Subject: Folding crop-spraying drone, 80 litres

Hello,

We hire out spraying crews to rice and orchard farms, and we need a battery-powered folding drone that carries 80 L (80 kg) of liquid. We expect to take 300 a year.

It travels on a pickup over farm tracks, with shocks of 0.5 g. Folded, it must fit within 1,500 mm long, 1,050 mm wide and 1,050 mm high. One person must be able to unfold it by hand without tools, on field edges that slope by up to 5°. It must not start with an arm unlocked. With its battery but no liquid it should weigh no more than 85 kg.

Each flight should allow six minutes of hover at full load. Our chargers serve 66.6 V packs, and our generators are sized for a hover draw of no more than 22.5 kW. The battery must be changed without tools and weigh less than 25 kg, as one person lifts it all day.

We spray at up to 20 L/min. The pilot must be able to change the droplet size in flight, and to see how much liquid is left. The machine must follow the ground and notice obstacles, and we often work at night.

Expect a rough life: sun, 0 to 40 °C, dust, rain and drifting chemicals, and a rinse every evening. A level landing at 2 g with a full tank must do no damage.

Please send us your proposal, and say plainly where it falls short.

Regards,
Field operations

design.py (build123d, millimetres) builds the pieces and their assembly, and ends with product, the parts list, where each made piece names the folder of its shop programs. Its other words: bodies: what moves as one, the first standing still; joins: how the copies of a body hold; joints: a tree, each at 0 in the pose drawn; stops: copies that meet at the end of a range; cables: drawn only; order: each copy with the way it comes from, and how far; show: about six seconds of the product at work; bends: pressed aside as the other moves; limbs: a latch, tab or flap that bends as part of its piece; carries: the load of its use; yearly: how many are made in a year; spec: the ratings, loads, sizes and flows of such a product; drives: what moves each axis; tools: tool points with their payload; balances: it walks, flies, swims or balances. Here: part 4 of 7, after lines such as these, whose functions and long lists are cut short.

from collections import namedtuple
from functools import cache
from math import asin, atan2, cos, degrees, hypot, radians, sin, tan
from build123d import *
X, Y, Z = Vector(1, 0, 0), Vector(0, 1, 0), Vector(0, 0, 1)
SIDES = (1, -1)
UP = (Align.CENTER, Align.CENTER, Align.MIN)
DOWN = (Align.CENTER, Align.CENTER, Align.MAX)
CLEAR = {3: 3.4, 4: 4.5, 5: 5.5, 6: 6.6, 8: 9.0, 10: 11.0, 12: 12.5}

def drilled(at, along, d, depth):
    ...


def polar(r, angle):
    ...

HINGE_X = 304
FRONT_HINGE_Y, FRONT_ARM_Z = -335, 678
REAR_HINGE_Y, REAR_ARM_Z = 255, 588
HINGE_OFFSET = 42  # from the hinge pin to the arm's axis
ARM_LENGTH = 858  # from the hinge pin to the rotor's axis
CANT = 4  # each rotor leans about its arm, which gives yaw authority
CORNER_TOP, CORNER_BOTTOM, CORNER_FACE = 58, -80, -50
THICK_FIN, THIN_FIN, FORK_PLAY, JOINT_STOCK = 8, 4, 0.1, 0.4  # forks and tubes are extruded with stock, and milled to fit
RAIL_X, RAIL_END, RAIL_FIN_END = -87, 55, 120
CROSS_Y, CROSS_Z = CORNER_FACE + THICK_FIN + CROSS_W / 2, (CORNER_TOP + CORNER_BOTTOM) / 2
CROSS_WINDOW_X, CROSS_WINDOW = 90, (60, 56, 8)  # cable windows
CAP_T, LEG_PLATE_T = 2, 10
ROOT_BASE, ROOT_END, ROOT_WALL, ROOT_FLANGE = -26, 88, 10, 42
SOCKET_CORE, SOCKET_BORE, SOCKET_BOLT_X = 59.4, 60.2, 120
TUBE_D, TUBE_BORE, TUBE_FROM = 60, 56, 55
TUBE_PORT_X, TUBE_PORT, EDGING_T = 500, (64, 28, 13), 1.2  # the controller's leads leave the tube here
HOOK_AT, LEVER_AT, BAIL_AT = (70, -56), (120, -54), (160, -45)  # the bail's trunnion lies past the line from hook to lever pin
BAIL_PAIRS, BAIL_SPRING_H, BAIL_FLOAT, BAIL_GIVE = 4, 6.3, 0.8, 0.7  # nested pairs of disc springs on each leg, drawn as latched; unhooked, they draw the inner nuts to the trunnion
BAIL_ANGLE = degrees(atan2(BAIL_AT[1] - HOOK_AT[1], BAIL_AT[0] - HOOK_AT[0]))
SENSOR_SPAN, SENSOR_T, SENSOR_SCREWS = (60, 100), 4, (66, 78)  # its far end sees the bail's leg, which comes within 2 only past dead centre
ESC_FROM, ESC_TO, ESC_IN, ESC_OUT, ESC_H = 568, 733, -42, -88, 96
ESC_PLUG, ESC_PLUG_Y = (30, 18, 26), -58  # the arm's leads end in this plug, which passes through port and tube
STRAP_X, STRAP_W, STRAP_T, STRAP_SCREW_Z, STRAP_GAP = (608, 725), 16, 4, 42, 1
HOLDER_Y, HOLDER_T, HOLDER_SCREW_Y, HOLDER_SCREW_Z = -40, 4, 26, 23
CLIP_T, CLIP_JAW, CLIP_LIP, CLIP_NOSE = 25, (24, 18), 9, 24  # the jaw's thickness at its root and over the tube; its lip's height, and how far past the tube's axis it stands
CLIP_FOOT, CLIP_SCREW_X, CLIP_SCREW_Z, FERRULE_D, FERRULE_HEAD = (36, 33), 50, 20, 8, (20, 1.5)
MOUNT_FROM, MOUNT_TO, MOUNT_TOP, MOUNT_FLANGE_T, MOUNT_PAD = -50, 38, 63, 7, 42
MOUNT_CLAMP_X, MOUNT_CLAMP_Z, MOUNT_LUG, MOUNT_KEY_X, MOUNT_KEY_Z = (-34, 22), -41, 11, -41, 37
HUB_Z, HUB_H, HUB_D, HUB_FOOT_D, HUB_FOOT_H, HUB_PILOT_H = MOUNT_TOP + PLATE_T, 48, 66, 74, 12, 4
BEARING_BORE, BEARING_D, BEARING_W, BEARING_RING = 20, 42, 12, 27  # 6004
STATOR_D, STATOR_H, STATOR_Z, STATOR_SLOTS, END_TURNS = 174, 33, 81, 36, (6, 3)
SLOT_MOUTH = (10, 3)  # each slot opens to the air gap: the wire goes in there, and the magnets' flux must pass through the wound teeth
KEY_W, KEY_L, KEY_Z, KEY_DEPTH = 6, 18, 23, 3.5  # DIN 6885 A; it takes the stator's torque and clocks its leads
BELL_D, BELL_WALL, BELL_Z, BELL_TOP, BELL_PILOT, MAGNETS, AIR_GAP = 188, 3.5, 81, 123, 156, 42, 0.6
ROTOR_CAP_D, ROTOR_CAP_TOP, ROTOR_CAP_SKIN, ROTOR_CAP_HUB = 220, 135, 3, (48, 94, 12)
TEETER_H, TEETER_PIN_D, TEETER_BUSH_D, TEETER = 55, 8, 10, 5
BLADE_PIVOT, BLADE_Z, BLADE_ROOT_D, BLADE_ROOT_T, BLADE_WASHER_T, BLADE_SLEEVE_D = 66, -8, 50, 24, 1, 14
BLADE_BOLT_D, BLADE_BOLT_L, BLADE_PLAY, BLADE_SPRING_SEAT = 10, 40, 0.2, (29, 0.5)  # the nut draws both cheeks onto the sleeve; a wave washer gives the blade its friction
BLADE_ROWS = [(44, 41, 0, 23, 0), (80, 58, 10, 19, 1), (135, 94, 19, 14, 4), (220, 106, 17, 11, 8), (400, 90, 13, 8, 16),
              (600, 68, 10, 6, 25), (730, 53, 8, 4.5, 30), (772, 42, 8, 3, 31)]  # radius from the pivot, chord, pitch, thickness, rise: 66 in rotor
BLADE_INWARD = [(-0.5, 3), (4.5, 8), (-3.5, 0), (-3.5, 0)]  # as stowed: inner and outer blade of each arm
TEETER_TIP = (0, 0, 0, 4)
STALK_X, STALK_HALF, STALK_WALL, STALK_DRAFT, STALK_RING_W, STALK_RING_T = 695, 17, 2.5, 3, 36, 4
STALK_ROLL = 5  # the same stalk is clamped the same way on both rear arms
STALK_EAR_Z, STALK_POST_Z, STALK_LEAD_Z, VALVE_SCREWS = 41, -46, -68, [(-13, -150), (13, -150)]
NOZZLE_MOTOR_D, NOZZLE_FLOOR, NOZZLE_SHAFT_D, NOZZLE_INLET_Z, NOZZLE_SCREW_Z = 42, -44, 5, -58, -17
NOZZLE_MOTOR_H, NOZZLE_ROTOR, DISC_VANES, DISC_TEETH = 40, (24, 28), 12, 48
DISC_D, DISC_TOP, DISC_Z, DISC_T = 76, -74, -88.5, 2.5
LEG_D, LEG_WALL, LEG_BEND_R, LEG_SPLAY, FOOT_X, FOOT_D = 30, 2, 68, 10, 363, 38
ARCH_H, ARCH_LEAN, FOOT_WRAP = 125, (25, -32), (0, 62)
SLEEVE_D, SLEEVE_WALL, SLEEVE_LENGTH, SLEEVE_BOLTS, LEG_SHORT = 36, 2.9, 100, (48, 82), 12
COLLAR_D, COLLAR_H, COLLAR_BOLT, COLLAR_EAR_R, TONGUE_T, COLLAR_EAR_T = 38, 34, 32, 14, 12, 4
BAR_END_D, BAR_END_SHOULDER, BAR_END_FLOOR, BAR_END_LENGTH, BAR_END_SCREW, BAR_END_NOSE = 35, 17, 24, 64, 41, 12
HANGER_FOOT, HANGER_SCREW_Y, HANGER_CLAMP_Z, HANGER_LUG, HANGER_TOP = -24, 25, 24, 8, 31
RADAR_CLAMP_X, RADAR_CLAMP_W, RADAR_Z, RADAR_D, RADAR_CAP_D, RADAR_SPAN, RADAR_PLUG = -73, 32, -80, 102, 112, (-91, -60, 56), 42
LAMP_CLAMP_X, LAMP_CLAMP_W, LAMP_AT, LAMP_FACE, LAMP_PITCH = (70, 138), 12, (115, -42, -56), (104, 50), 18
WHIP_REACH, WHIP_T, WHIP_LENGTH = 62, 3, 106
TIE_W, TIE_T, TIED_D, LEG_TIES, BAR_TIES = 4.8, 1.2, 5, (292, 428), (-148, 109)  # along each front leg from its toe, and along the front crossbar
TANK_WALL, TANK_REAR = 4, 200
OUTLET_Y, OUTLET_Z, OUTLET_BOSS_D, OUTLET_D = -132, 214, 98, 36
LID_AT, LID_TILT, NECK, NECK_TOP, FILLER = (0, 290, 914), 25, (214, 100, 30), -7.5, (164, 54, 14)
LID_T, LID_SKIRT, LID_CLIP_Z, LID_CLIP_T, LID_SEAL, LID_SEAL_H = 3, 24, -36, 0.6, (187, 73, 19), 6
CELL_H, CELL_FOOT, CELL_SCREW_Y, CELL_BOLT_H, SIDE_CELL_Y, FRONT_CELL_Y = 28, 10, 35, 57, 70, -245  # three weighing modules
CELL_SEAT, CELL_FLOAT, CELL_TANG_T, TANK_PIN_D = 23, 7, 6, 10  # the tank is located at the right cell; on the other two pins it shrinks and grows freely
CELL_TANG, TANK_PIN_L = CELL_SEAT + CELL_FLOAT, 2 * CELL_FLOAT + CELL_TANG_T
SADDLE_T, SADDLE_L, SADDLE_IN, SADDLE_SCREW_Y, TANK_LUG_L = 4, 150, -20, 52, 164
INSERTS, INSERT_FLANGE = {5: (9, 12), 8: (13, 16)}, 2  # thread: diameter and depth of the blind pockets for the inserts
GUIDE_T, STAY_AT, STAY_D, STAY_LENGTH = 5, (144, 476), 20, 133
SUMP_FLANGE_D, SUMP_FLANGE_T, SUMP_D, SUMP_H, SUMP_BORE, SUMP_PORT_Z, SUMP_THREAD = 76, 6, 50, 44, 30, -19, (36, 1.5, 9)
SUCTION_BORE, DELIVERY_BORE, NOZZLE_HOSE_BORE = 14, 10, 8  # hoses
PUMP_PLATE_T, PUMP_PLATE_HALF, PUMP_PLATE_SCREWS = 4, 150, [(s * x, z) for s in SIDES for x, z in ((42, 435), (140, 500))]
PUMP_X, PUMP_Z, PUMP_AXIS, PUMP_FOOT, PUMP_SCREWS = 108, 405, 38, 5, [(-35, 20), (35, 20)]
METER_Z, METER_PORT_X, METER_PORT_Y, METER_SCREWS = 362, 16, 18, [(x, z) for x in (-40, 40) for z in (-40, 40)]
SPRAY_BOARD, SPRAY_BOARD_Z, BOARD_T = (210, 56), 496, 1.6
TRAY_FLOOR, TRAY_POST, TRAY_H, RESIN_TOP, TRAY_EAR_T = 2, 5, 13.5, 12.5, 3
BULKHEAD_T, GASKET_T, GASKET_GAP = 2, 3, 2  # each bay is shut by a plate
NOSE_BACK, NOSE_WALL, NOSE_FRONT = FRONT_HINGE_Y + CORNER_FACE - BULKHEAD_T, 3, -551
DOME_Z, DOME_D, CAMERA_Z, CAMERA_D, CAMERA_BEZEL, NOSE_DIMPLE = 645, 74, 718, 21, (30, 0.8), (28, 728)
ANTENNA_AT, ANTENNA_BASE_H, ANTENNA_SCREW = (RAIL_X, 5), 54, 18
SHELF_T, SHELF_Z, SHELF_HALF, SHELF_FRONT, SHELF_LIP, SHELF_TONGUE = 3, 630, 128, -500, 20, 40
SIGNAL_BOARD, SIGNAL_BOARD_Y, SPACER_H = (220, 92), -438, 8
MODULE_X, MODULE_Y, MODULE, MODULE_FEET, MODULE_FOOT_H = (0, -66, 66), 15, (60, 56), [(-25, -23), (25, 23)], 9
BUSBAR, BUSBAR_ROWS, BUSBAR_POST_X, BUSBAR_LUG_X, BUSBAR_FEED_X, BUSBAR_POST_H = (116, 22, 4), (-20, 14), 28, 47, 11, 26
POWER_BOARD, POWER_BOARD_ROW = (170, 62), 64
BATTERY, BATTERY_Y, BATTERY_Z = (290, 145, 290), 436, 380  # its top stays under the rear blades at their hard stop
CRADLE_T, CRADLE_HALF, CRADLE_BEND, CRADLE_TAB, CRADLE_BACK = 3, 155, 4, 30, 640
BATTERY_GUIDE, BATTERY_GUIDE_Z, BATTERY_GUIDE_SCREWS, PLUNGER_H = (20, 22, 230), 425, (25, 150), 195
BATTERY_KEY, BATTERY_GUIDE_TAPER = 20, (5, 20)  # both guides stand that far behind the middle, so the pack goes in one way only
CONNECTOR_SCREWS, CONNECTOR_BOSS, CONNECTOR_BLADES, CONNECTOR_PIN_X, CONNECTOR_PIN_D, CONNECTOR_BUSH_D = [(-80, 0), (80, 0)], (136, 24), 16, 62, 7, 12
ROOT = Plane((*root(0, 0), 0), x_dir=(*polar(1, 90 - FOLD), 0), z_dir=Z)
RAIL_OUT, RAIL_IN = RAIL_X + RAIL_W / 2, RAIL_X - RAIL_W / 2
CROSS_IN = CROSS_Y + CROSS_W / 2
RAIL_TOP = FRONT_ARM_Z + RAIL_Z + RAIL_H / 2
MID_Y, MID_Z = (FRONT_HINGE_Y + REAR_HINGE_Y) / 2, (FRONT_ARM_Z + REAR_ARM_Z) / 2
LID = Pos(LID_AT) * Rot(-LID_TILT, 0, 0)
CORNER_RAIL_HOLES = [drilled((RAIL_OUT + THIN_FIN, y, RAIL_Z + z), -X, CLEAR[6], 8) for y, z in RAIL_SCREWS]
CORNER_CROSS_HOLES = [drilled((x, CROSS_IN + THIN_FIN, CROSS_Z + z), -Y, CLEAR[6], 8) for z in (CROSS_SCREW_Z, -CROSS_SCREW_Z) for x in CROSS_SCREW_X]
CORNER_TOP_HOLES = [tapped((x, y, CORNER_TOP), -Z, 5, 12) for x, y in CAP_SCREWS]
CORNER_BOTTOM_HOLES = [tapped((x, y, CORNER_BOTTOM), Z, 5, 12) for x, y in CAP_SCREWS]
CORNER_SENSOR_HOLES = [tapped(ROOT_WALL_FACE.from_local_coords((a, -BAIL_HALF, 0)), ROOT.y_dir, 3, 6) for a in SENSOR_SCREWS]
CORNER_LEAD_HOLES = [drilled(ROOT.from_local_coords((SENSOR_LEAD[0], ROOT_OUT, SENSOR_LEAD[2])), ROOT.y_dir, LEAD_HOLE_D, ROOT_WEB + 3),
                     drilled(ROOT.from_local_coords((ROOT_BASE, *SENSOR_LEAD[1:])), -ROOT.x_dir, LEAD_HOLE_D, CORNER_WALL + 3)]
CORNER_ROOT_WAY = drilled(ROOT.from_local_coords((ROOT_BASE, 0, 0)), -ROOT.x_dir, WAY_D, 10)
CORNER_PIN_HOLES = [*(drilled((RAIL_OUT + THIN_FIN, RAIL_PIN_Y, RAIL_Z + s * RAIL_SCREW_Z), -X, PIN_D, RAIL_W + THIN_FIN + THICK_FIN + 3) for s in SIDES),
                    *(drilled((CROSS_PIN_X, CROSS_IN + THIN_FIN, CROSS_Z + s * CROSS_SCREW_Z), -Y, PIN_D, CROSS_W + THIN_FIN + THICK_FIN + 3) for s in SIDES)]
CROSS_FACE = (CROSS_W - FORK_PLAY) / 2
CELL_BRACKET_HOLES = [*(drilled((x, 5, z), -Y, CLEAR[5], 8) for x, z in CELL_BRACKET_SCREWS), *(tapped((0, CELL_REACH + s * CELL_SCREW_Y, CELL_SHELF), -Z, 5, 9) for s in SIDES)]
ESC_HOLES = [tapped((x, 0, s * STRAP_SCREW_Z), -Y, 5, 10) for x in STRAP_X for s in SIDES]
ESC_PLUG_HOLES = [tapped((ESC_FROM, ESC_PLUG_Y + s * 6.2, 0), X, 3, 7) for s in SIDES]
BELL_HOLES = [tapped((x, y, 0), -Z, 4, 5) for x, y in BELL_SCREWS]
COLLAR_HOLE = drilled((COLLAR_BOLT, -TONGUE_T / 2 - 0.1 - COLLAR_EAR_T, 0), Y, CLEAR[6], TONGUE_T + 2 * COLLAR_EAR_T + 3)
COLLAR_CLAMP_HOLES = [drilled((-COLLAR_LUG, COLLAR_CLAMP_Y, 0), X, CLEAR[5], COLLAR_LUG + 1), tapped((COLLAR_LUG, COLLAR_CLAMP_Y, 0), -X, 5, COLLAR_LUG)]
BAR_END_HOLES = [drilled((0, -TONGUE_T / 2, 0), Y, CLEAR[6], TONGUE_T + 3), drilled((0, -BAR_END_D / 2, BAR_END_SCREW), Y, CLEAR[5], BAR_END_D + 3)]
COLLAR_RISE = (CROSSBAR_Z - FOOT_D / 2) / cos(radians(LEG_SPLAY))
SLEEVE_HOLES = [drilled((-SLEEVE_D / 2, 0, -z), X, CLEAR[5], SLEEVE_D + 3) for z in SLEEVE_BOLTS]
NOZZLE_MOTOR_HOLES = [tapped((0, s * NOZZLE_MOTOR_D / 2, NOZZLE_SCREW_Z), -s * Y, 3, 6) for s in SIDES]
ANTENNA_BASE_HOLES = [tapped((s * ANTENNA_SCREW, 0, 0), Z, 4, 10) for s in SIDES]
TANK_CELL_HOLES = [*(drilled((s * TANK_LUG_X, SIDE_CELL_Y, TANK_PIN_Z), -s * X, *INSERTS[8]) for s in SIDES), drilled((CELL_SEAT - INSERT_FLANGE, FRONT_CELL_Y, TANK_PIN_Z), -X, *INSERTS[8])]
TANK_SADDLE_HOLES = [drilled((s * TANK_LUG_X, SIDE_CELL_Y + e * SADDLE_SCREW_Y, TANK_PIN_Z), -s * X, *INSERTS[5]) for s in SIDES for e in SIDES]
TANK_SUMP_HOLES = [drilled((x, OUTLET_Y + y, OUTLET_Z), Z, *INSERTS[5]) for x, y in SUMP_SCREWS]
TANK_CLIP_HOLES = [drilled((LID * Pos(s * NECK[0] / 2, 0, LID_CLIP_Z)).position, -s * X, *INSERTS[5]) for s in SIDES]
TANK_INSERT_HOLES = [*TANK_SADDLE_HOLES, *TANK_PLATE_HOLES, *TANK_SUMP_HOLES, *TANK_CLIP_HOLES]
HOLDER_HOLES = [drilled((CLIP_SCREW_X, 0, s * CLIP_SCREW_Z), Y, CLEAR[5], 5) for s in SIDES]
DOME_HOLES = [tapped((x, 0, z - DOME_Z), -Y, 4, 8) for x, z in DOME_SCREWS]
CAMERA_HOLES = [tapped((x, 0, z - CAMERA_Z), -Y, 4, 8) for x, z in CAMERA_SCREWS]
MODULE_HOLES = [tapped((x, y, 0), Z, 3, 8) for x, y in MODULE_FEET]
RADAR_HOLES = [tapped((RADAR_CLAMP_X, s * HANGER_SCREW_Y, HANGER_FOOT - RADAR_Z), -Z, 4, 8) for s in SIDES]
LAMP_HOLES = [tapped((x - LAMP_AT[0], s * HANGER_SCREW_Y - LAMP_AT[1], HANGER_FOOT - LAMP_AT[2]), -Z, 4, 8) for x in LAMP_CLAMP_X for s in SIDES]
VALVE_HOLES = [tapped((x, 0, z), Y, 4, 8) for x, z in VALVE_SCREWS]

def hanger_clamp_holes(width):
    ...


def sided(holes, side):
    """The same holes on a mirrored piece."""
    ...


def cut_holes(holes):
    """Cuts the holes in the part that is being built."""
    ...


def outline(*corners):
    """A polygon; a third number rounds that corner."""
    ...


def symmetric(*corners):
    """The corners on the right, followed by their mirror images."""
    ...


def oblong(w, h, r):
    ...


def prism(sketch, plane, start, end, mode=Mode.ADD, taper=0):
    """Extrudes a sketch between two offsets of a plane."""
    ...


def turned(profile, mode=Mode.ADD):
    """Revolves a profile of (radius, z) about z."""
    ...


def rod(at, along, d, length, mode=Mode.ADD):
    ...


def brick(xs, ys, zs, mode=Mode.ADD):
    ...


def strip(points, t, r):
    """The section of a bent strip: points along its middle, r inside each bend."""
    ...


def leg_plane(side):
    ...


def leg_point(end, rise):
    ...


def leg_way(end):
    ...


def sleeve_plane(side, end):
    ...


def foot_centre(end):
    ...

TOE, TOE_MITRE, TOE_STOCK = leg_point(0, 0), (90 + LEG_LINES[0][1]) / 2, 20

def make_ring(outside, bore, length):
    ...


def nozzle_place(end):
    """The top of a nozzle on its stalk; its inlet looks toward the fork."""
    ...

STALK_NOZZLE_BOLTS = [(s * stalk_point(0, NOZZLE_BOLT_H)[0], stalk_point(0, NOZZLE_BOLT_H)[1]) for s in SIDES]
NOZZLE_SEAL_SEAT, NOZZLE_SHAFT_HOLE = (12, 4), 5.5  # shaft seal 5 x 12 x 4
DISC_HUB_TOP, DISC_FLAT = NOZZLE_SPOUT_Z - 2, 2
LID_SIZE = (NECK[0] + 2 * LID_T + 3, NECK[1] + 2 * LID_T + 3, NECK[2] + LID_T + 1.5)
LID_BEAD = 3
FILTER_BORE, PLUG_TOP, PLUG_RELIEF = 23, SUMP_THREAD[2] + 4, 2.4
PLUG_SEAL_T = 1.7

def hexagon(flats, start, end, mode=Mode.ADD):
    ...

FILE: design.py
def disc_springs():
    """Nested pairs in series, as one stack; the pairs touch at their rims and at their bores in turn."""
    inner, outer, t, land, grease, pitch = 2.6, 7.5, 0.7, 0.2, 0.02, BAIL_SPRING_H / BAIL_PAIRS
    with BuildPart() as stack:
        for k in range(BAIL_PAIRS):
            near, far = (k * pitch + (pitch - 2 * t) * rise for rise in (k % 2, 1 - k % 2))
            under = [(inner, near), (inner + land, near), (outer - land, far), (outer, far)]
            between = [*((r, z + t - grease) for r, z in reversed(under[1:])), *((r, z + t + grease) for r, z in under[1:])]
            turned([*under, *between, *[(r, z + 2 * t) for r, z in reversed(under)]])
    return stack.part


def port_edging():
    w, h, r = TUBE_PORT
    with BuildPart() as edging:
        prism(oblong(w, h, r), Plane.XZ, 0, TUBE_D)
        prism(oblong(w - 2 * EDGING_T, h - 2 * EDGING_T, r - EDGING_T), Plane.XZ, 0, TUBE_D, Mode.SUBTRACT)
        rod((-w, 0, 0), X, TUBE_D + 2, 2 * w, Mode.INTERSECT)
        rod((-w, 0, 0), X, TUBE_BORE - 2, 2 * w, Mode.SUBTRACT)
    return edging.part


# Bought units
def add_barb(tip, inward, d, length):
    """A stub with a bead, for a hose of that bore."""
    with Locations(Plane(tip, z_dir=inward)):
        Cylinder(d / 2, length, align=UP)
        Cone(d / 2 - 0.01, d / 2 + 0.8, 5, align=UP)


def foot_sleeve():
    """It lies on the bend of a foot; the origin is the bend's centre."""
    start, end = FOOT_WRAP
    with BuildPart() as sleeve:
        with BuildSketch(Plane((*polar(LEG_BEND_R, start - 90), 0), z_dir=(*polar(1, start), 0))):
            Circle(FOOT_D / 2)
            Circle(LEG_D / 2 + 0.05, mode=Mode.SUBTRACT)
        revolve(axis=Axis.Z, revolution_arc=end - start)
    return sleeve.part


def arm_tube():
    """Roll-wrapped tube, which its maker cuts, chamfers, drills and slots to the drawing."""
    end = ARM_LENGTH + MOUNT_TO
    with BuildPart() as tube:
        rod((TUBE_FROM, 0, 0), X, TUBE_D, end - TUBE_FROM)
        chamfer(tube.edges().filter_by(GeomType.CIRCLE), 0.8)
        rod((TUBE_FROM, 0, 0), X, TUBE_BORE, end - TUBE_FROM, Mode.SUBTRACT)
        prism(Pos(TUBE_PORT_X, 0) * oblong(*TUBE_PORT), Plane.XZ, 0, TUBE_D, Mode.SUBTRACT)
        cut_holes([drilled((SOCKET_BOLT_X, 0, -TUBE_D / 2), Z, CLEAR[6], TUBE_D),
                   *(drilled((ARM_LENGTH + MOUNT_KEY_X, 0, 0), (0, -sin(radians(CANT)), s * cos(radians(CANT))), 5.1, TUBE_D) for s in SIDES)])
    return tube.part


def latch_sensor():
    first = SENSOR_SCREWS[0]
    with BuildPart() as sensor:
        brick([a - first for a in SENSOR_SPAN], (-4, 4), (0, SENSOR_T))
        cut_holes([drilled((a - first, 0, 0), Z, 3.2, SENSOR_T) for a in SENSOR_SCREWS])
    return sensor.part


def speed_controller():
    with BuildPart() as unit:
        prism(Pos((ESC_FROM + ESC_TO) / 2, 0) * oblong(ESC_TO - ESC_FROM, ESC_H, 10), Plane.XZ, -ESC_IN, -ESC_OUT - 12)
        for k in range(11):
            x = ESC_FROM + 16 + 10 * k
            brick((x, x + 3), (ESC_OUT, ESC_OUT + 12), (6 - ESC_H / 2, ESC_H / 2 - 6))
        brick((ESC_TO - 38, ESC_TO - 10), (ESC_OUT, ESC_OUT + 12), (6 - ESC_H / 2, ESC_H / 2 - 6))
        for x in STRAP_X:
            brick((x - STRAP_W / 2, x + STRAP_W / 2), (ESC_IN, 0), (-ESC_H / 2, ESC_H / 2))
        rod((ESC_FROM, 0, 0), X, TUBE_D, ESC_TO - ESC_FROM, Mode.SUBTRACT)
        cut_holes(ESC_HOLES + ESC_PLUG_HOLES)
    return unit.part


def controller_plug():
    length, w, h = ESC_PLUG
    with BuildPart() as plug:
        prism(Pos(ESC_PLUG_Y, 0) * oblong(w, h, 4), Plane.YZ, ESC_FROM - length, ESC_FROM)
        cut_holes([drilled(h.at, -X, 3.2, length) for h in ESC_PLUG_HOLES])
    return plug.part


def stator_slots():
    with BuildSketch() as slots:
        with PolarLocations(STATOR_D / 2 - 12, STATOR_SLOTS):
            Rectangle(16, 6)
    return slots.sketch


def stator_core():
    with BuildPart() as core:
        with BuildSketch():
            Circle(STATOR_D / 2)
            add(stator_slots(), mode=Mode.SUBTRACT)
            with PolarLocations(STATOR_D / 2, STATOR_SLOTS):
                Rectangle(*SLOT_MOUTH, mode=Mode.SUBTRACT)
            with PolarLocations(0, 6):
                SlotArc(Edge.make_circle(48, start_angle=-14, end_angle=14), 18, mode=Mode.SUBTRACT)
        extrude(amount=STATOR_H)
        rod((0, 0, 0), Z, HUB_D, STATOR_H, Mode.SUBTRACT)
        rod((0, 0, 0), Z, HUB_FOOT_D + 1, HUB_Z + HUB_FOOT_H - STATOR_Z, Mode.SUBTRACT)
        brick((-KEY_W / 2 - 0.02, KEY_W / 2 + 0.02), (0, HUB_D / 2 - KEY_DEPTH + KEY_W + 0.3), (0, STATOR_H), Mode.SUBTRACT)
    return core.part


def stator_winding():
    with BuildPart() as winding:
        prism(stator_slots(), Plane.XY, 0, STATOR_H)
        inner, outer = STATOR_D / 2 - 22, STATOR_D / 2 - 3
        for z, out in ((0, -END_TURNS[0]), (STATOR_H, END_TURNS[1])):
            turned([(inner, z), (outer, z), (outer, z + 0.6 * out), (outer - 2, z + out), (inner + 2, z + out), (inner, z + 0.6 * out)])
    return winding.part


def magnet_bell():
    with BuildPart() as bell:
        turned([(BELL_D / 2 - BELL_WALL, BELL_Z - BELL_TOP), (BELL_D / 2 - 1, BELL_Z - BELL_TOP), (BELL_D / 2, BELL_Z - BELL_TOP + 1), (BELL_D / 2, 0), (BELL_PILOT / 2, 0), (BELL_PILOT / 2, -5), (BELL_D / 2 - BELL_WALL, -5)])
        with BuildSketch(Plane.XY.offset(STATOR_Z - BELL_TOP)):
            with PolarLocations(STATOR_D / 2 + AIR_GAP + 2, MAGNETS):
                Rectangle(4, 11)
        extrude(amount=STATOR_H)
        cut_holes(BELL_HOLES)
    return bell.part


def airfoil(radius, chord, pitch, thickness, rise, hand):
    """A section of the blade, with a blunt trailing edge; at the root it is an oval."""
    oval = max(0, min(1, (135 - radius) / 90))
    lead = 0.42 + 0.08 * oval

    def point(along, up):
        camber = (1 - oval) * 0.25 * chord * along * (1 - along)
        turned_up = Vector((lead - along) * chord, up * thickness + camber).rotate(Axis.Z, pitch)
        return radius, hand * turned_up.X, turned_up.Y + rise

    back, face = (Edge.make_bezier(point(0, 0), point(0, s * (0.75 - 0.1 * oval)), point(0.6 + 0.4 * oval, s * (0.55 + 0.08 * oval)), point(1, s * 0.04)) for s in SIDES)
    return Wire([back, face, Edge.make_line(back @ 1, face @ 1)])


def blade(hand):
    """hand 1 turns anticlockwise seen from above."""
    with BuildPart() as part:
        add(Solid.make_loft([airfoil(*row, hand) for row in BLADE_ROWS]))
        prism(outline((0, -21.5), (48, -21.5, 8), (48, 21.5, 8), (0, 21.5)), Plane.XY, -BLADE_ROOT_T / 2, BLADE_ROOT_T / 2)
        Cylinder(BLADE_ROOT_D / 2, BLADE_ROOT_T)
        Cylinder(BLADE_SLEEVE_D / 2 + 0.04, BLADE_ROOT_T, mode=Mode.SUBTRACT)
        rod((0, 0, -BLADE_ROOT_T / 2), Z, *BLADE_SPRING_SEAT, Mode.SUBTRACT)
    return part.part


def nozzle_motor():
    d, h = NOZZLE_ROTOR
    with BuildPart() as case:
        rod((0, 0, NOZZLE_FLOOR), Z, NOZZLE_MOTOR_D, NOZZLE_MOTOR_H)
        rod((0, 0, NOZZLE_FLOOR + 4), Z, d + 0.6, h + 0.2, Mode.SUBTRACT)
        rod((0, 0, NOZZLE_FLOOR), Z, NOZZLE_SHAFT_D + 0.06, 4, Mode.SUBTRACT)
        cut_holes(NOZZLE_MOTOR_HOLES)
    return case.part


def lip_seal():
    (d, h), shaft = NOZZLE_SEAL_SEAT, NOZZLE_SHAFT_D / 2
    with BuildPart() as seal:
        turned([(d / 2 + 0.05, 0), (d / 2 + 0.05, 0.4 - h), (d / 2 - 0.3, -h), (d / 2 - 1.2, -h), (d / 2 - 1.2, -1.2), (shaft + 1, -1.2), (shaft + 0.5, 1 - h), (shaft + 0.01, 1 - h), (shaft + 0.01, 1.6 - h), (shaft + 0.7, 0)])
    return seal.part


def nozzle_rotor():
    with BuildPart() as rotor:
        rod((0, 0, NOZZLE_FLOOR + 4.1), Z, *NOZZLE_ROTOR)
        rod((0, 0, DISC_Z), Z, NOZZLE_SHAFT_D, NOZZLE_FLOOR + 5 - DISC_Z)
        brick((DISC_FLAT, 5), (-5, 5), (DISC_Z, DISC_HUB_TOP + 0.5), Mode.SUBTRACT)
        rod((0, 0, DISC_Z), Z, 3, 7, Mode.SUBTRACT)
    return rotor.part


VALVE_INLET, VALVE_OUTLET = (0, 20, -152), (30, 14, -210)


def spray_valve():
    with BuildPart() as valve:
        prism(oblong(44, 28, 4).moved(Pos(0, 14)), Plane.XY, -200, -168)
        brick((-19, 19), (0, 10), (-170, -143))
        add_barb(VALVE_INLET, -Z, DELIVERY_BORE, 18)
        for s in SIDES:
            add_barb((s * VALVE_OUTLET[0], *VALVE_OUTLET[1:]), (-s, 0, 1), NOZZLE_HOSE_BORE, 24)
            rod((s * VALVE_OUTLET[0], *VALVE_OUTLET[1:]), (-s, 0, 1), 5.5, 43, Mode.SUBTRACT)
        rod(VALVE_INLET, -Z, 7, 32, Mode.SUBTRACT)
        cut_holes(VALVE_HOLES)
    return valve.part


def radar_base():
    left, seam, _ = RADAR_SPAN
    with BuildPart() as base:
        rod((left, 0, 0), X, RADAR_CAP_D, seam - left)
        fillet(base.edges().sort_by(Axis.X)[0], 5)
        brick((left + 3, seam), (-HANGER_SCREW_Y - 6, HANGER_SCREW_Y + 6), (30, HANGER_FOOT - RADAR_Z))
        rod((left, 0, 0), -X, 24, 15)
        rod((left - 8, 0, 0), Z, 10, RADAR_PLUG)
        rod((seam, 0, 0), -X, 10.1, 16, Mode.SUBTRACT)
        with BuildSketch(Plane.YZ.offset(left)):  # the sunk heads of its cover's screws
            with PolarLocations(RADAR_CAP_D / 2 - 11, 6):
                Circle(4)
                Circle(2.8, mode=Mode.SUBTRACT)
                RegularPolygon(1.4, 6)
        extrude(amount=2, mode=Mode.SUBTRACT)
        cut_holes(RADAR_HOLES)
    return base.part


def radar_dome():
    _, seam, right = RADAR_SPAN
    r = RADAR_D / 2
    with BuildPart() as dome:
        revolve(outline((seam, r - 3), (seam, r + 3), (seam + 5, r + 3), (seam + 8, r), (right, r - 1.5, 7), (right, 0), (right - 3, 0), (right - 3, r - 4.5, 4)), Axis.X)
    return dome.part


def radar_antenna():
    _, seam, right = RADAR_SPAN
    with BuildPart() as antenna:
        rod((seam - 15.9, 0, 0), X, 10, right - seam + 12.8)
        brick((seam + 10, right - 14), (-8, 3), (-38, 38))
    return antenna.part


LAMP_LEDS = [(LAMP_PITCH * k, z) for k in range(-2, 3) for z in (-8.5, 8.5)]


def lamp_body():
    with BuildPart() as lamp:
        prism(oblong(*LAMP_FACE, 9), Plane.XZ, 0, -34)
        prism(oblong(LAMP_FACE[0] - 8, LAMP_FACE[1] - 8, 5), Plane.XZ, 0, -1.5, Mode.SUBTRACT)
        for k in range(-5, 6):
            brick((8 * k - 1, 8 * k + 1), (34, 44), (-20, 20))
            brick((8 * k - 1, 8 * k + 1), (8, 36), (20, LAMP_FACE[1] / 2 + 3))
        for x in LAMP_CLAMP_X:
            brick((x - LAMP_AT[0] - 7, x - LAMP_AT[0] + 14), (9, HANGER_SCREW_Y + 7 - LAMP_AT[1]), (21, HANGER_FOOT - LAMP_AT[2]))
        add(lamp_lenses(), mode=Mode.SUBTRACT)
        cut_holes(LAMP_HOLES)
    return lamp.part


def lamp_lenses():
    with BuildPart() as lenses:
        brick((-44, 44), (4, 6), (-16, 16))
        for x, z in LAMP_LEDS:
            rod((x, 0.5, z), Y, 12, 4)
    return lenses.part


def whip_antenna():
    with BuildPart() as whip:
        brick((0, 12), (-6, 6), (-10, 7))
        with Locations((6, 0, -10)):
            Cone(3.6, 5, WHIP_LENGTH - 10, align=DOWN)
        rod((0, 0, 0), X, 5, 10, Mode.SUBTRACT)
    return whip.part


def helix_antenna():
    with BuildPart() as antenna:
        turned([(0, -12), (6, -12), (6, 0), (22, 0), (21.5, 56, 3), (0, 56)])
    return antenna.part


def load_cell(slot):
    outside = CELL_TANG + CELL_TANG_T
    with BuildPart() as cell:
        prism(outline(*symmetric((25, 3), (25, 0), (CELL_SCREW_Y + 9, 0), (CELL_SCREW_Y + 9, CELL_FOOT), (27, CELL_FOOT), (24, 22), (14, 22), (14, CELL_H))), Plane.YZ, -16, 16)
        prism(outline((14, 10), (outside, 10), (outside, CELL_BOLT_H + 16), (outside - 2, CELL_BOLT_H + 16), (CELL_TANG, CELL_BOLT_H + 11), (CELL_TANG, 20), (14, 20)), Plane.XZ, -16, 16)
        with BuildSketch(Plane.YZ.offset(CELL_TANG)):
            with Locations((0, CELL_BOLT_H)):
                RectangleRounded(TANK_PIN_D + 1 + slot, TANK_PIN_D + 1, TANK_PIN_D / 2 + 0.4)
        extrude(amount=CELL_TANG_T, mode=Mode.SUBTRACT)
        cut_holes([drilled((0, s * CELL_SCREW_Y, 0), Z, CLEAR[5], CELL_FOOT) for s in SIDES])
    return cell.part


PUMP_INLET, PUMP_OUTLET = (0, PUMP_AXIS, -68), (0, PUMP_AXIS + 55, -30)


def pump_case():
    with BuildPart() as pump:
        with Locations((0, PUMP_AXIS, 0)):
            add(revolve(Plane.XZ * outline((0, -45), (35, -45, 5), (35, -15, 2), (28, -15), (28, 55, 4), (0, 55)), Axis.Z, mode=Mode.PRIVATE))
        brick((-42, 42), (0, PUMP_FOOT), (5, 35))
        brick((-16, 16), (0, 18), (5, 35))
        add_barb(PUMP_INLET, Z, SUCTION_BORE, 24)
        add_barb(PUMP_OUTLET, -Y, DELIVERY_BORE, 26)
        for z, d, h in ((-68, 11, 30), (-40, 60, 20), (-20, 8.1, 20), (0, 36.6, 44)):
            rod((0, PUMP_AXIS, z), Z, d, h, Mode.SUBTRACT)
        rod(PUMP_OUTLET, -Y, 7.5, 30, Mode.SUBTRACT)
        cut_holes([drilled((x, 0, z), Y, CLEAR[4], PUMP_FOOT) for x, z in PUMP_SCREWS])
    return pump.part


def pump_rotor():
    with BuildPart() as rotor:
        turned([(0, -26), (4, -26), (4, 0.1), (18, 0.1), (18, 43.9), (0, 43.9)])
        with Locations((0, 0, -26)):
            Cylinder(24, 4, rotation=(4, 0, 0))
    return rotor.part


def flow_meter():
    with BuildPart() as meter:
        prism(oblong(104, 66, 6), Plane.XZ, 0, -36)
        for x, z in METER_SCREWS:
            brick((x - 6, x + 6), (0, PUMP_FOOT), (z * 0.7, z * 1.15))
        for s in SIDES:
            rod((s * METER_PORT_X, METER_PORT_Y, -36), Z, 24, 72)
            for e in SIDES:
                add_barb((s * METER_PORT_X, METER_PORT_Y, e * 52), -e * Z, DELIVERY_BORE, 17)
            rod((s * METER_PORT_X, METER_PORT_Y, -52), Z, 7.5, 104, Mode.SUBTRACT)
        cut_holes([drilled((x, 0, z), Y, CLEAR[4], PUMP_FOOT) for x, z in METER_SCREWS])
    return meter.part


FILTER_LENGTH = SUMP_H + PLUG_SEAL_T - SUMP_THREAD[2] - 4


def mesh_filter():
    with BuildPart() as cartridge:
        add(make_ring(26, FILTER_BORE, FILTER_LENGTH))
        with Locations((0, 0, FILTER_LENGTH / 2)):
            with PolarLocations(12, 6):
                Box(6, 8, FILTER_LENGTH - 8, mode=Mode.SUBTRACT)  # the mesh spans these windows
    return cartridge.part


def strainer():
    w, h, r = FILLER
    with BuildPart() as basket:
        prism(oblong(w + 11, h + 9, r + 1), Plane.XY, 0, 1.2)
        prism(oblong(w - 1, h - 1, r), Plane.XY, -60, 0)
        prism(oblong(w - 4, h - 4, r - 1.5), Plane.XY, -58.5, 1.2, Mode.SUBTRACT)
        with Locations((0, 0, -60)):
            with GridLocations(28, 0, 5, 1):
                Box(22, 34, 6, mode=Mode.SUBTRACT)  # the mesh spans these windows
    return basket.part


def breather():
    with BuildPart() as plug:
        turned([(4.8, -7), (5.6, -7), (6.35, -LID_T - 0.6), (6.35, -LID_T), (6, -LID_T), (6, 0), (9, 0), (9, 4, 2), (2, 4), (2, 1), (4.8, 1)])
    return plug.part


def lid_seal():
    """A hollow D, squeezed by a quarter with 75 N in all. Origin on the lid's ceiling"""
    r = LID_SEAL_H / 2
    with BuildPart() as seal:
        with BuildSketch(Plane.XZ) as section:
            with Locations((LID_SEAL[0] / 2, -r)):
                Circle(r)
                Rectangle(2 * r, r, align=(Align.CENTER, Align.MIN))
                Circle(r - 0.9, mode=Mode.SUBTRACT)
        sweep(section.sketch, oblong(*LID_SEAL).wire())
    return seal.part


def lid_clip():
    """A loop of spring strip; its hook lies on the lid's bead, and a driver reaches its screw through the outer leg."""
    t, bead, hook = LID_CLIP_T, LID_SIZE[0] / 2 + LID_BEAD, 3 + LID_CLIP_T / 2 - LID_SKIRT
    inner, outer, low = NECK[0] / 2 + INSERT_FLANGE + t / 2, bead + 0.9, LID_CLIP_Z - 17
    with BuildPart() as clip:
        prism(strip([(inner, LID_CLIP_Z + 6), (inner, low), (outer, low), (outer, hook), (bead - 2, hook), (bead + 2, 14 - LID_SKIRT), (bead + 9, 21 - LID_SKIRT)], t, 0.3), Plane.XZ, -12, 12)
        cut_holes([drilled((inner - t, 0, LID_CLIP_Z), X, CLEAR[5], 2 * t), drilled((outer - t, 0, LID_CLIP_Z), X, 10.5, 2 * t)])
    return clip.part


def laser_scanner():
    with BuildPart() as base:
        prism(oblong(72, 72, 8), Plane.XZ, 0, 41)
        cut_holes(DOME_HOLES)
    return base.part


def scanner_window():
    front = SHELF_FRONT - NOSE_FRONT
    with BuildPart() as dome:
        revolve(outline((0, -41), (DOME_D / 2, -41), (DOME_D / 2, -front - 2), (DOME_D / 2 - 2, -front - 2), (0, -front - 2)), Axis.Y)
        with Locations((0, 3 - front, 0)):
            Sphere(DOME_D / 2 - 1.5)
        brick((-50, 50), (-41, 0), (-50, 50), Mode.SUBTRACT)
    return dome.part


def camera():
    with BuildPart() as unit:
        prism(oblong(36, 22, 3), Plane.XZ, 0, 30)
        rod((0, 0, 0), -Y, CAMERA_D, SHELF_FRONT - NOSE_FRONT + 1)
        rod((0, NOSE_FRONT - SHELF_FRONT - 1, 0), Y, 14, 1.5, Mode.SUBTRACT)
        cut_holes(CAMERA_HOLES)
    return unit.part


def control_module():
    w, h = MODULE
    with BuildPart() as module:
        prism(oblong(w, h, 4), Plane.XY, MODULE_FOOT_H, MODULE_FOOT_H + 22)
        with Locations((0, 0, MODULE_FOOT_H + 22)):
            with GridLocations(0, 6, 1, 7):
                Box(w - 10, 3, 3, mode=Mode.SUBTRACT)
        with Locations(*MODULE_FEET):
            Cylinder(3.2, MODULE_FOOT_H, align=UP)
        cut_holes(MODULE_HOLES)
    return module.part


def cable_tie():
    """Round a tube and the lead that lies behind it."""
    lead = (LEG_D + TIED_D) / 2
    with BuildPart() as tie:
        for grow, mode in ((TIE_T, Mode.ADD), (0, Mode.SUBTRACT)):
            flank = degrees(asin((LEG_D - TIED_D) / 2 / lead))
            (x, y), (u, v) = polar(LEG_D / 2 + grow, 90 - flank), polar(TIED_D / 2 + grow, 90 - flank)
            with BuildSketch():
                with BuildLine():
                    ThreePointArc((x, y), (-LEG_D / 2 - grow, 0), (x, -y))
                    Line((x, -y), (lead + u, -v))
                    ThreePointArc((lead + u, -v), (lead + TIED_D / 2 + grow, 0), (lead + u, v))
                    Line((lead + u, v), (x, y))
                make_face()
            extrude(amount=TIE_W / 2, both=True, mode=mode)
        brick((-3.5, 3.5), (-LEG_D / 2 - 6, -LEG_D / 2 - 0.5), (-3.8, 3.8))
        brick((-0.6, 0.6), (-LEG_D / 2 - 12, -LEG_D / 2 - 6), (-TIE_W / 2, TIE_W / 2))
    return tie.part


def battery_connector():
    """It floats 1.2 each way on its bushes; the two pins centre it before the blades enter."""
    w, d = CONNECTOR_BOSS
    with BuildPart() as connector:
        brick((-60, 60), (-20, 20), (-30, 0))
        prism(oblong(180, 20, 9), Plane.XY, -5, 0)
        prism(oblong(w, d, 4), Plane.XY, 0, 7)
        with Locations((0, 0, 7)):
            with GridLocations(7, 0, CONNECTOR_BLADES, 1):
                Box(1.6, 14, 14, align=UP)
        chamfer(connector.edges().group_by(Axis.Z)[-1], 0.6)
        with Locations(*[(s * CONNECTOR_PIN_X, 0, 25) for s in SIDES]):
            Cylinder(CONNECTOR_PIN_D / 2, 18, align=DOWN)
            Cone(CONNECTOR_PIN_D / 2, 1.5, 6, align=UP)
        cut_holes([drilled((x, y, 0), -Z, CONNECTOR_BUSH_D, 5) for x, y in CONNECTOR_SCREWS])
    return connector.part


def connector_bush():
    with BuildPart() as bush:
        turned([(2.7, 0), (CONNECTOR_BUSH_D / 2, 0), (CONNECTOR_BUSH_D / 2, -5), (8.5, -5), (8.5, -8), (2.7, -8)])
    return bush.part


PLUNGER_D, PLUNGER_REACH, PLUNGER_STROKE, BATTERY_PLAY = 8, 29, 7, 0.7


def battery_pack():
    """Its grooves flare at the bottom; the ramp there pushes the plunger back, which then clicks into its hole."""
    w, d, h = BATTERY
    groove, half, (ramp, flare, rise) = CRADLE_HALF - BATTERY_GUIDE[0] - BATTERY_PLAY, BATTERY_GUIDE[1] / 2 + BATTERY_PLAY, (9, 6, 40)
    with BuildPart() as pack:
        prism(oblong(w, d, 16), Plane.XY, 0, h)
        chamfer(pack.faces().sort_by(Axis.Z)[-1].edges(), 8)
        prism(outline(*symmetric((70, h), (70, h + 8), (58, h + 30, 6))), Plane.XZ, -11, 11)  # handle
        prism(outline(*symmetric((54, h), (48, h + 20, 4))), Plane.XZ, -11, 11, Mode.SUBTRACT)
        for s in SIDES:
            prism(Pos(BATTERY_KEY, 0) * outline(*symmetric((half + flare, 0), (half, rise), (half, h))), Plane.YZ, s * groove, s * w, Mode.SUBTRACT)
            prism(outline((s * (groove - ramp), 0), (s * groove, 0), (s * groove, rise)), Plane.XZ, -BATTERY_KEY - half, half - BATTERY_KEY, Mode.SUBTRACT)
        prism(oblong(176, CONNECTOR_BOSS[1] + 4, 4), Plane.XY, 0, 5, Mode.SUBTRACT)
        with GridLocations(7, 0, CONNECTOR_BLADES, 1):
            Box(1.8, 14.4, 19, align=UP, mode=Mode.SUBTRACT)
        cut_holes([*(drilled((s * CONNECTOR_PIN_X, 0, 0), Z, CONNECTOR_PIN_D + 0.1, 30) for s in SIDES),
                   drilled((groove, BATTERY_KEY, BATTERY_GUIDE_Z + PLUNGER_H - BATTERY_Z), -X, PLUNGER_D + 0.6, 7)])
    return pack.part


def plunger_body():
    with BuildPart() as body:
        hexagon(17, 0, 8)
        rod((0, 0, 0), Z, 14, 20)
        rod((0, 0, 0), -Z, 12, 20)
        rod((0, 0, -20), Z, PLUNGER_D + 0.06, 40, Mode.SUBTRACT)
        rod((0, 0, 0), Z, 10.2, 4 + PLUNGER_STROKE, Mode.SUBTRACT)
    return body.part


def plunger_pin():
    r = PLUNGER_D / 2
    with BuildPart() as pin:
        turned([(0, -PLUNGER_REACH), (r - 1.2, -PLUNGER_REACH), (r, 1.2 - PLUNGER_REACH), (r, 0), (5, 0), (5, 4), (r, 4), (r, 20.2), (7, 20.2), (7, 28), (12, 30), (12, 36, 3), (0, 36)])
    return pin.part


# Where each copy stands
def seat(at, out):
    return Location(Plane(at, z_dir=out))


def seats(holes, lift=0):
    """Where the screws of these holes bear, lift above their mouths."""
    return [seat(h.at - h.along * lift, -h.along) for h in holes]

def within(frames, places=(Location(),)):
    return [frame * place for frame in frames for place in places]


def corner_frame(end, side):
    return ENDS[end] * Pos(side * HINGE_X, 0, 0)


def on_corners(holes, lift=0, ends=(0, 1)):
    return [corner_frame(end, side) * place for end in ends for side in SIDES for place in seats(sided(holes, side), lift)]


def plates(end, z):
    return [corner_frame(end, side) * Pos(0, 0, z) * Rot(0, 180 * (side < 0), 0) for side in SIDES]


def collar_frame(side, end):
    lean, way = leg_plane(side), sleeve_plane(side, end).z_dir
    inward = -side * X
    return Location(Plane(lean.from_local_coords(leg_point(end, COLLAR_RISE)), x_dir=inward - way * inward.dot(way), z_dir=-side * way))


def bar_end_frame(side, end):
    collar = Plane(collar_frame(side, end))
    return Location(Plane(collar.from_local_coords((COLLAR_BOLT, 0, 0)), x_dir=collar.y_dir.cross(-side * X), z_dir=-side * X))


def whip_frame(side):
    sleeve = sleeve_plane(side, 0)
    return Location(Plane(sleeve.from_local_coords((SLEEVE_D / 2, 0, -SLEEVE_BOLTS[0])), x_dir=sleeve.x_dir.cross(Z) * side, z_dir=sleeve.x_dir))


def sensor_frame(end, side):
    hole, along = sided(CORNER_SENSOR_HOLES, side)[0], ROOT.x_dir
    return corner_frame(end, side) * Location(Plane(hole.at, x_dir=(side * along.X, along.Y, 0), z_dir=-hole.along))


def seal_places(seal):
    return [Pos(s * seal[0], NOSE_BACK, seal[1]) * Rot(0, 180 * (s < 0), 0) for s in SIDES]


def blade_swing(arm, y):
    """How far the blade on that side of the clamp is turned from straight back along its arm."""
    return -HAND[arm] * BLADE_INWARD[arm][y != HAND[arm]]


ENDS = (Pos(0, FRONT_HINGE_Y, FRONT_ARM_Z), Pos(0, REAR_HINGE_Y, REAR_ARM_Z) * Rot(180, 0, 0))
CORNERS = [(end, side) for end in (0, 1) for side in SIDES]
ARM_NAMES = ("front right", "front left", "rear right", "rear left")
HAND = [side * (1, -1)[end] for end, side in CORNERS]  # 1: the hinge lies left of the arm, and the rotor turns anticlockwise
HINGES = [Pos(corner_frame(*c).position) for c in CORNERS]
ARMS = [hinge * Pos(side * HINGE_OFFSET, 0, 0) * Rot(0, 0, (90, -90)[end]) for hinge, (end, side) in zip(HINGES, CORNERS)]
SOCKETS = [arm * Rot(180 * (hand < 0), 0, 0) for arm, hand in zip(ARMS, HAND)]
LEVERS = within(SOCKETS, [Pos(*LEVER_AT)])
BAILS = within(SOCKETS, [Pos(*BAIL_AT) * Rot(0, 0, BAIL_ANGLE)])
MOTORS = [arm * Pos(ARM_LENGTH, 0, 0) * Rot(hand * CANT, 0, 0) for arm, hand in zip(ARMS, HAND)]
CAPS = within(MOTORS, [Pos(0, 0, ROTOR_CAP_TOP)])
TEETERS = [cap * Pos(0, 0, TEETER_H) * Rot(hand * tip, 0, 0) for cap, hand, tip in zip(CAPS, HAND, TEETER_TIP)]
BLADES = [[TEETERS[k] * Pos(0, y * BLADE_PIVOT, BLADE_Z) * Rot(0, 0, 180 + blade_swing(k, y)) for y in SIDES] for k in range(4)]
ALL_BLADES = [place for pair in BLADES for place in pair]
STALKS = [ARMS[k] * Pos(STALK_X, 0, 0) * Rot(STALK_ROLL, 0, 0) for k in (2, 3)]
NOZZLES = within(STALKS, [nozzle_place(end) for end in SIDES])
VALVES = within(STALKS, [Pos(0, -STALK_HALF, 0) * Rot(0, 0, 180)])
LEGS = [Location(leg_plane(side)) for side in SIDES]
SLEEVES = [Location(sleeve_plane(side, end)) for end, side in CORNERS]
FRONT_LEGS = within(LEGS, [Location(Plane(TOE, x_dir=leg_way(0).cross(Z), z_dir=leg_way(0)))])
COLLARS = [collar_frame(side, end) for end, side in CORNERS]
BAR_ENDS = [bar_end_frame(side, end) for end, side in CORNERS]
CROSSBARS = [Location(Plane((0, *tuple(BAR_ENDS[k].position)[1:]), x_dir=X, z_dir=X.cross(Plane(BAR_ENDS[k]).y_dir))) for k in (0, 2)]
FRONT_BAR = Pos(CROSSBARS[0].position)
RADAR, LAMP = FRONT_BAR * Pos(0, 0, RADAR_Z), FRONT_BAR * Pos(LAMP_AT)
HANGERS = [(FRONT_BAR * Pos(x, 0, 0), w) for x, w in ((RADAR_CLAMP_X, RADAR_CLAMP_W), *((x, LAMP_CLAMP_W) for x in LAMP_CLAMP_X))]
WHIPS = [whip_frame(side) for side in SIDES]
RAILS = [Pos(side * (HINGE_X + RAIL_X), MID_Y, MID_Z) for side in SIDES]
CROSSMEMBERS = within(ENDS, [Pos(0, CROSS_Y, CROSS_Z)])
HOLDERS = [Pos(side * (HINGE_X + RAIL_OUT - FORK_PLAY / 2), HOLDER_Y, MID_Z) * Rot(0, 180 * (side < 0), 0) for side in SIDES]
CELLS = [*(Pos(side * (HINGE_X + RAIL_X), SIDE_CELL_Y, RAIL_TOP) * Rot(0, 0, 180 * (side < 0)) for side in SIDES), Pos(0, FRONT_CELL_Y, RAIL_TOP)]
CELL_BRACKET = CROSSMEMBERS[0] * Pos(0, CROSS_FACE, 0)
GUIDE_Y = FRONT_HINGE_Y + CROSS_IN + THIN_FIN
ANTENNAS = [corner_frame(0, side) * Pos(side * ANTENNA_AT[0], ANTENNA_AT[1], CORNER_TOP + CAP_T) for side in SIDES]
SUMP = Pos(0, OUTLET_Y, OUTLET_Z - INSERT_FLANGE)
PLUG = SUMP * Pos(0, 0, -SUMP_H - PLUG_SEAL_T)
PLANT = Pos(0, TANK_REAR + INSERT_FLANGE + PUMP_PLATE_T, 0)
PUMPS = [PLANT * Pos(side * PUMP_X, 0, PUMP_Z) for side in SIDES]
METER, TRAY = PLANT * Pos(0, 0, METER_Z), PLANT * Pos(0, 0, SPRAY_BOARD_Z) * Rot(-90, 0, 0)
SPRAY, SIGNAL = TRAY * Pos(0, 0, TRAY_POST), Pos(0, SIGNAL_BOARD_Y, SHELF_Z + SPACER_H)
MODULES = [SIGNAL * Pos(x, MODULE_Y, BOARD_T) for x in MODULE_X]
SCANNER, CAMERA = Pos(0, SHELF_FRONT, DOME_Z), Pos(0, SHELF_FRONT, CAMERA_Z)
BAY = CROSSMEMBERS[1] * Pos(0, -CROSS_FACE - BULKHEAD_T, 0) * Rot(90, 0, 0)
POWER = BAY * Pos(0, POWER_BOARD_ROW, SPACER_H)
BUSBARS = [BAY * Pos(0, y, BUSBAR_POST_H) * Rot(0, 0, 180 * k) for k, y in enumerate(BUSBAR_ROWS)]
BUSBAR_ENDS = [BAY * Pos(0, y, BUSBAR_POST_H) * Rot(0, 0, 180 * (side < 0)) * Pos(BUSBAR_LUG_X, 0, 0) for y in BUSBAR_ROWS for side in SIDES]
GUARD = BAY * Pos(0, BUSBAR_ROWS[1], BUSBAR_POST_H + BUSBAR[2])
FEED_LUGS = [BAY * Pos(s * BUSBAR_FEED_X, y, BUSBAR_POST_H + BUSBAR[2]) * Rot(0, 0, 90) for s, y in zip(SIDES, BUSBAR_ROWS)]
BATTERY_GUIDES = [Pos(side * CRADLE_HALF, BATTERY_Y + BATTERY_KEY, BATTERY_GUIDE_Z) * Rot(0, 0, 180 * (side < 0)) for side in SIDES]
CONNECTOR = Pos(0, BATTERY_Y, BATTERY_Z - CRADLE_T)
PLUNGER = BATTERY_GUIDES[0] * seat((CRADLE_T, 0, PLUNGER_H), X)
LID_CLIPS = [LID, LID * Rot(0, 0, 180)]
HINGE_TOPS = [hinge * Pos(0, 0, (CORNER_TOP, ROOT_FLANGE)[end]) for hinge, (end, _) in zip(HINGES, CORNERS)]
HINGE_GRIP = CORNER_TOP + ROOT_FLANGE
BEARINGS = within(MOTORS, [Pos(0, 0, HUB_Z - HUB_PILOT_H), Pos(0, 0, HUB_Z + HUB_H - BEARING_W)])
STALK_THROUGH = [(0, STALK_POST_Z), *STALK_NOZZLE_BOLTS]
HERE = [Location()]

AT = {
    "Right corner": [corner_frame(end, 1) for end in (0, 1)],
    "Left corner": [corner_frame(end, -1) for end in (0, 1)],
    "Side rail": RAILS,
    "Crossmember": CROSSMEMBERS,
    "Window edging": within(CROSSMEMBERS, [Pos(s * CROSS_WINDOW_X, -CROSS_FACE, 0) * Rot(90, 0, 0) for s in SIDES]),
    "Rail screw": on_corners(CORNER_RAIL_HOLES),
    "Rail pin": on_corners(CORNER_PIN_HOLES[:2], -1),
    "Crossmember screw": on_corners(CORNER_CROSS_HOLES[:2], ends=[0]) + on_corners(CORNER_CROSS_HOLES, ends=[1]),
    "Crossmember pin": on_corners(CORNER_PIN_HOLES[2:], -1),
    "Guide screw": on_corners(CORNER_CROSS_HOLES[2:], GUIDE_T, [0]),
    "Tank guide": [Pos(0, GUIDE_Y + GUIDE_T / 2, 0) * Rot(0, 0, 180 * (side < 0)) for side in SIDES],
    "Tank stay": [seat((side * STAY_AT[0], GUIDE_Y + GUIDE_T, STAY_AT[1]), Y) for side in SIDES],
    "Stay screw": [seat((side * STAY_AT[0], GUIDE_Y, STAY_AT[1]), -Y) for side in SIDES],
    "Front cap": plates(0, CORNER_TOP + CAP_T / 2),
    "Rear cap": plates(1, CORNER_BOTTOM - CAP_T / 2),
    "Cap screw, thread lock": on_corners(CORNER_TOP_HOLES, CAP_T, [0]) + on_corners(CORNER_BOTTOM_HOLES[2:], CAP_T, [1]),
    "Antenna base": ANTENNAS,
    "Antenna screw": within(ANTENNAS, seats(ANTENNA_BASE_HOLES, CAP_T)),
    "Positioning antenna": within(ANTENNAS, [Pos(0, 0, ANTENNA_BASE_H)]),
    "Latch sensor": [sensor_frame(*c) for c in CORNERS],
    "Sensor screw": on_corners(CORNER_SENSOR_HOLES, SENSOR_T),
    "Lead sleeve": on_corners(CORNER_LEAD_HOLES, 1),
    "Way grommet": on_corners([CORNER_ROOT_WAY]),
    "Holder bracket": HOLDERS,
    "Holder screw, thread lock": within(HOLDERS, [seat((HOLDER_T, HOLDER_SCREW_Y, s * HOLDER_SCREW_Z), X) for s in SIDES]),
    "Arm clip": HOLDERS,
    "Clip ferrule": within(HOLDERS, seats(HOLDER_HOLES)),
    "Clip screw": within(HOLDERS, seats(HOLDER_HOLES, CLIP_T + FERRULE_HEAD[1])),
    "Clip nut": within(HOLDERS, [seat(h.at + Y * HOLDER_T, Y) for h in HOLDER_HOLES]),
    "Cell bracket": [CELL_BRACKET],
    "Cell bracket screw": within([CELL_BRACKET], seats(CELL_BRACKET_HOLES[:4])),
    "Load cell": CELLS[:2],
    "Front load cell": CELLS[2:],
    "Cell screw": within(CELLS, [Pos(0, s * CELL_SCREW_Y, CELL_FOOT) for s in SIDES]),
    "Tank screw": within(CELLS, [seat((CELL_SEAT + TANK_PIN_L, 0, CELL_BOLT_H), X)]),
    "Tank spacer": within(CELLS[:1], [seat((x + 0.1, 0, CELL_BOLT_H), X) for x in (CELL_SEAT, CELL_TANG + CELL_TANG_T)]),

    "Front leg plate": plates(0, CORNER_BOTTOM - LEG_PLATE_T / 2),
    "Rear leg plate": plates(1, CORNER_TOP + LEG_PLATE_T / 2),
    "Leg plate screw": on_corners(CORNER_BOTTOM_HOLES, LEG_PLATE_T, [0]) + on_corners(CORNER_TOP_HOLES, LEG_PLATE_T, [1]),
    **{f"{name.capitalize()} leg sleeve": [place] for name, place in zip(ARM_NAMES, SLEEVES)},
    "Leg bolt": within(SLEEVES, seats(SLEEVE_HOLES)),
    "Leg nut": [sleeve * seat((SLEEVE_D / 2 + WHIP_T * (k < 2 and z == SLEEVE_BOLTS[0]), 0, -z), X) for k, sleeve in enumerate(SLEEVES) for z in SLEEVE_BOLTS],
    "Landing frame": LEGS,
    "Front leg": FRONT_LEGS,
    "Foot": within(LEGS, [Pos(foot_centre(end)) * Rot(0, 180 * end, 0) for end in (0, 1)]),
    "Leg collar": COLLARS,
    "Collar bolt": within(COLLARS, seats([COLLAR_HOLE])),
    "Collar nut": within(COLLARS, [seat((COLLAR_BOLT, -COLLAR_HOLE.at.Y, 0), Y)]),
    "Collar clamp screw": within(COLLARS, seats(COLLAR_CLAMP_HOLES[:1])),
    "Crossbar end": BAR_ENDS,
    "Crossbar bolt": within(BAR_ENDS, seats(BAR_END_HOLES[1:])),
    "Crossbar nut": within(BAR_ENDS, [seat((0, BAR_END_D / 2, BAR_END_SCREW), Y)]),
    "Crossbar": CROSSBARS,
    "Radar clamp": [HANGERS[0][0]],
    "Lamp clamp": [place for place, _ in HANGERS[1:]],
    "Hanger clamp screw": [place * s for place, w in HANGERS for s in seats(hanger_clamp_holes(w))],
    "Hanger foot screw": within([RADAR], seats(RADAR_HOLES, 5)) + within([LAMP], seats(LAMP_HOLES, 5)),
    "Radar base": [RADAR],
    "Radar dome": [RADAR],
    "Radar antenna": [RADAR],
    "Lamp": [LAMP],
    "Lamp lenses": [LAMP],
    "Cable tie": [*within(FRONT_LEGS, [Pos(0, 0, rise) for rise in LEG_TIES]), *(FRONT_BAR * Location(Plane((x, 0, 0), x_dir=Y, z_dir=X)) for x in BAR_TIES)],
    "Whip strip": WHIPS,
    "Radio antenna": [whip * Location(Plane((WHIP_REACH, 0, WHIP_T), x_dir=Z, z_dir=-side * Y)) for whip, side in zip(WHIPS, SIDES)],
    "Whip screw": within(WHIPS, [seat((WHIP_REACH, 0, 0), -Z)]),

    "Tank": HERE,
    "Tank insert": seats(TANK_INSERT_HOLES),
    "Tank pin insert": seats(TANK_CELL_HOLES),
    "Tank saddle": CELLS[:2],
    "Saddle screw": seats(TANK_SADDLE_HOLES, INSERT_FLANGE + SADDLE_T),
    "Strainer": [LID * Pos(0, 0, NECK_TOP)],
    "Lid gasket": [LID * Pos(0, 0, -LID_T)],
    "Lid": [LID],
    "Breather": [LID],
    "Lid clip": LID_CLIPS,
    "Lid clip screw": seats(TANK_CLIP_HOLES, INSERT_FLANGE + LID_CLIP_T),
    "Sump gasket": [SUMP],
    "Sump": [SUMP],
    "Sump washer": seats(TANK_SUMP_HOLES, INSERT_FLANGE + SUMP_FLANGE_T),
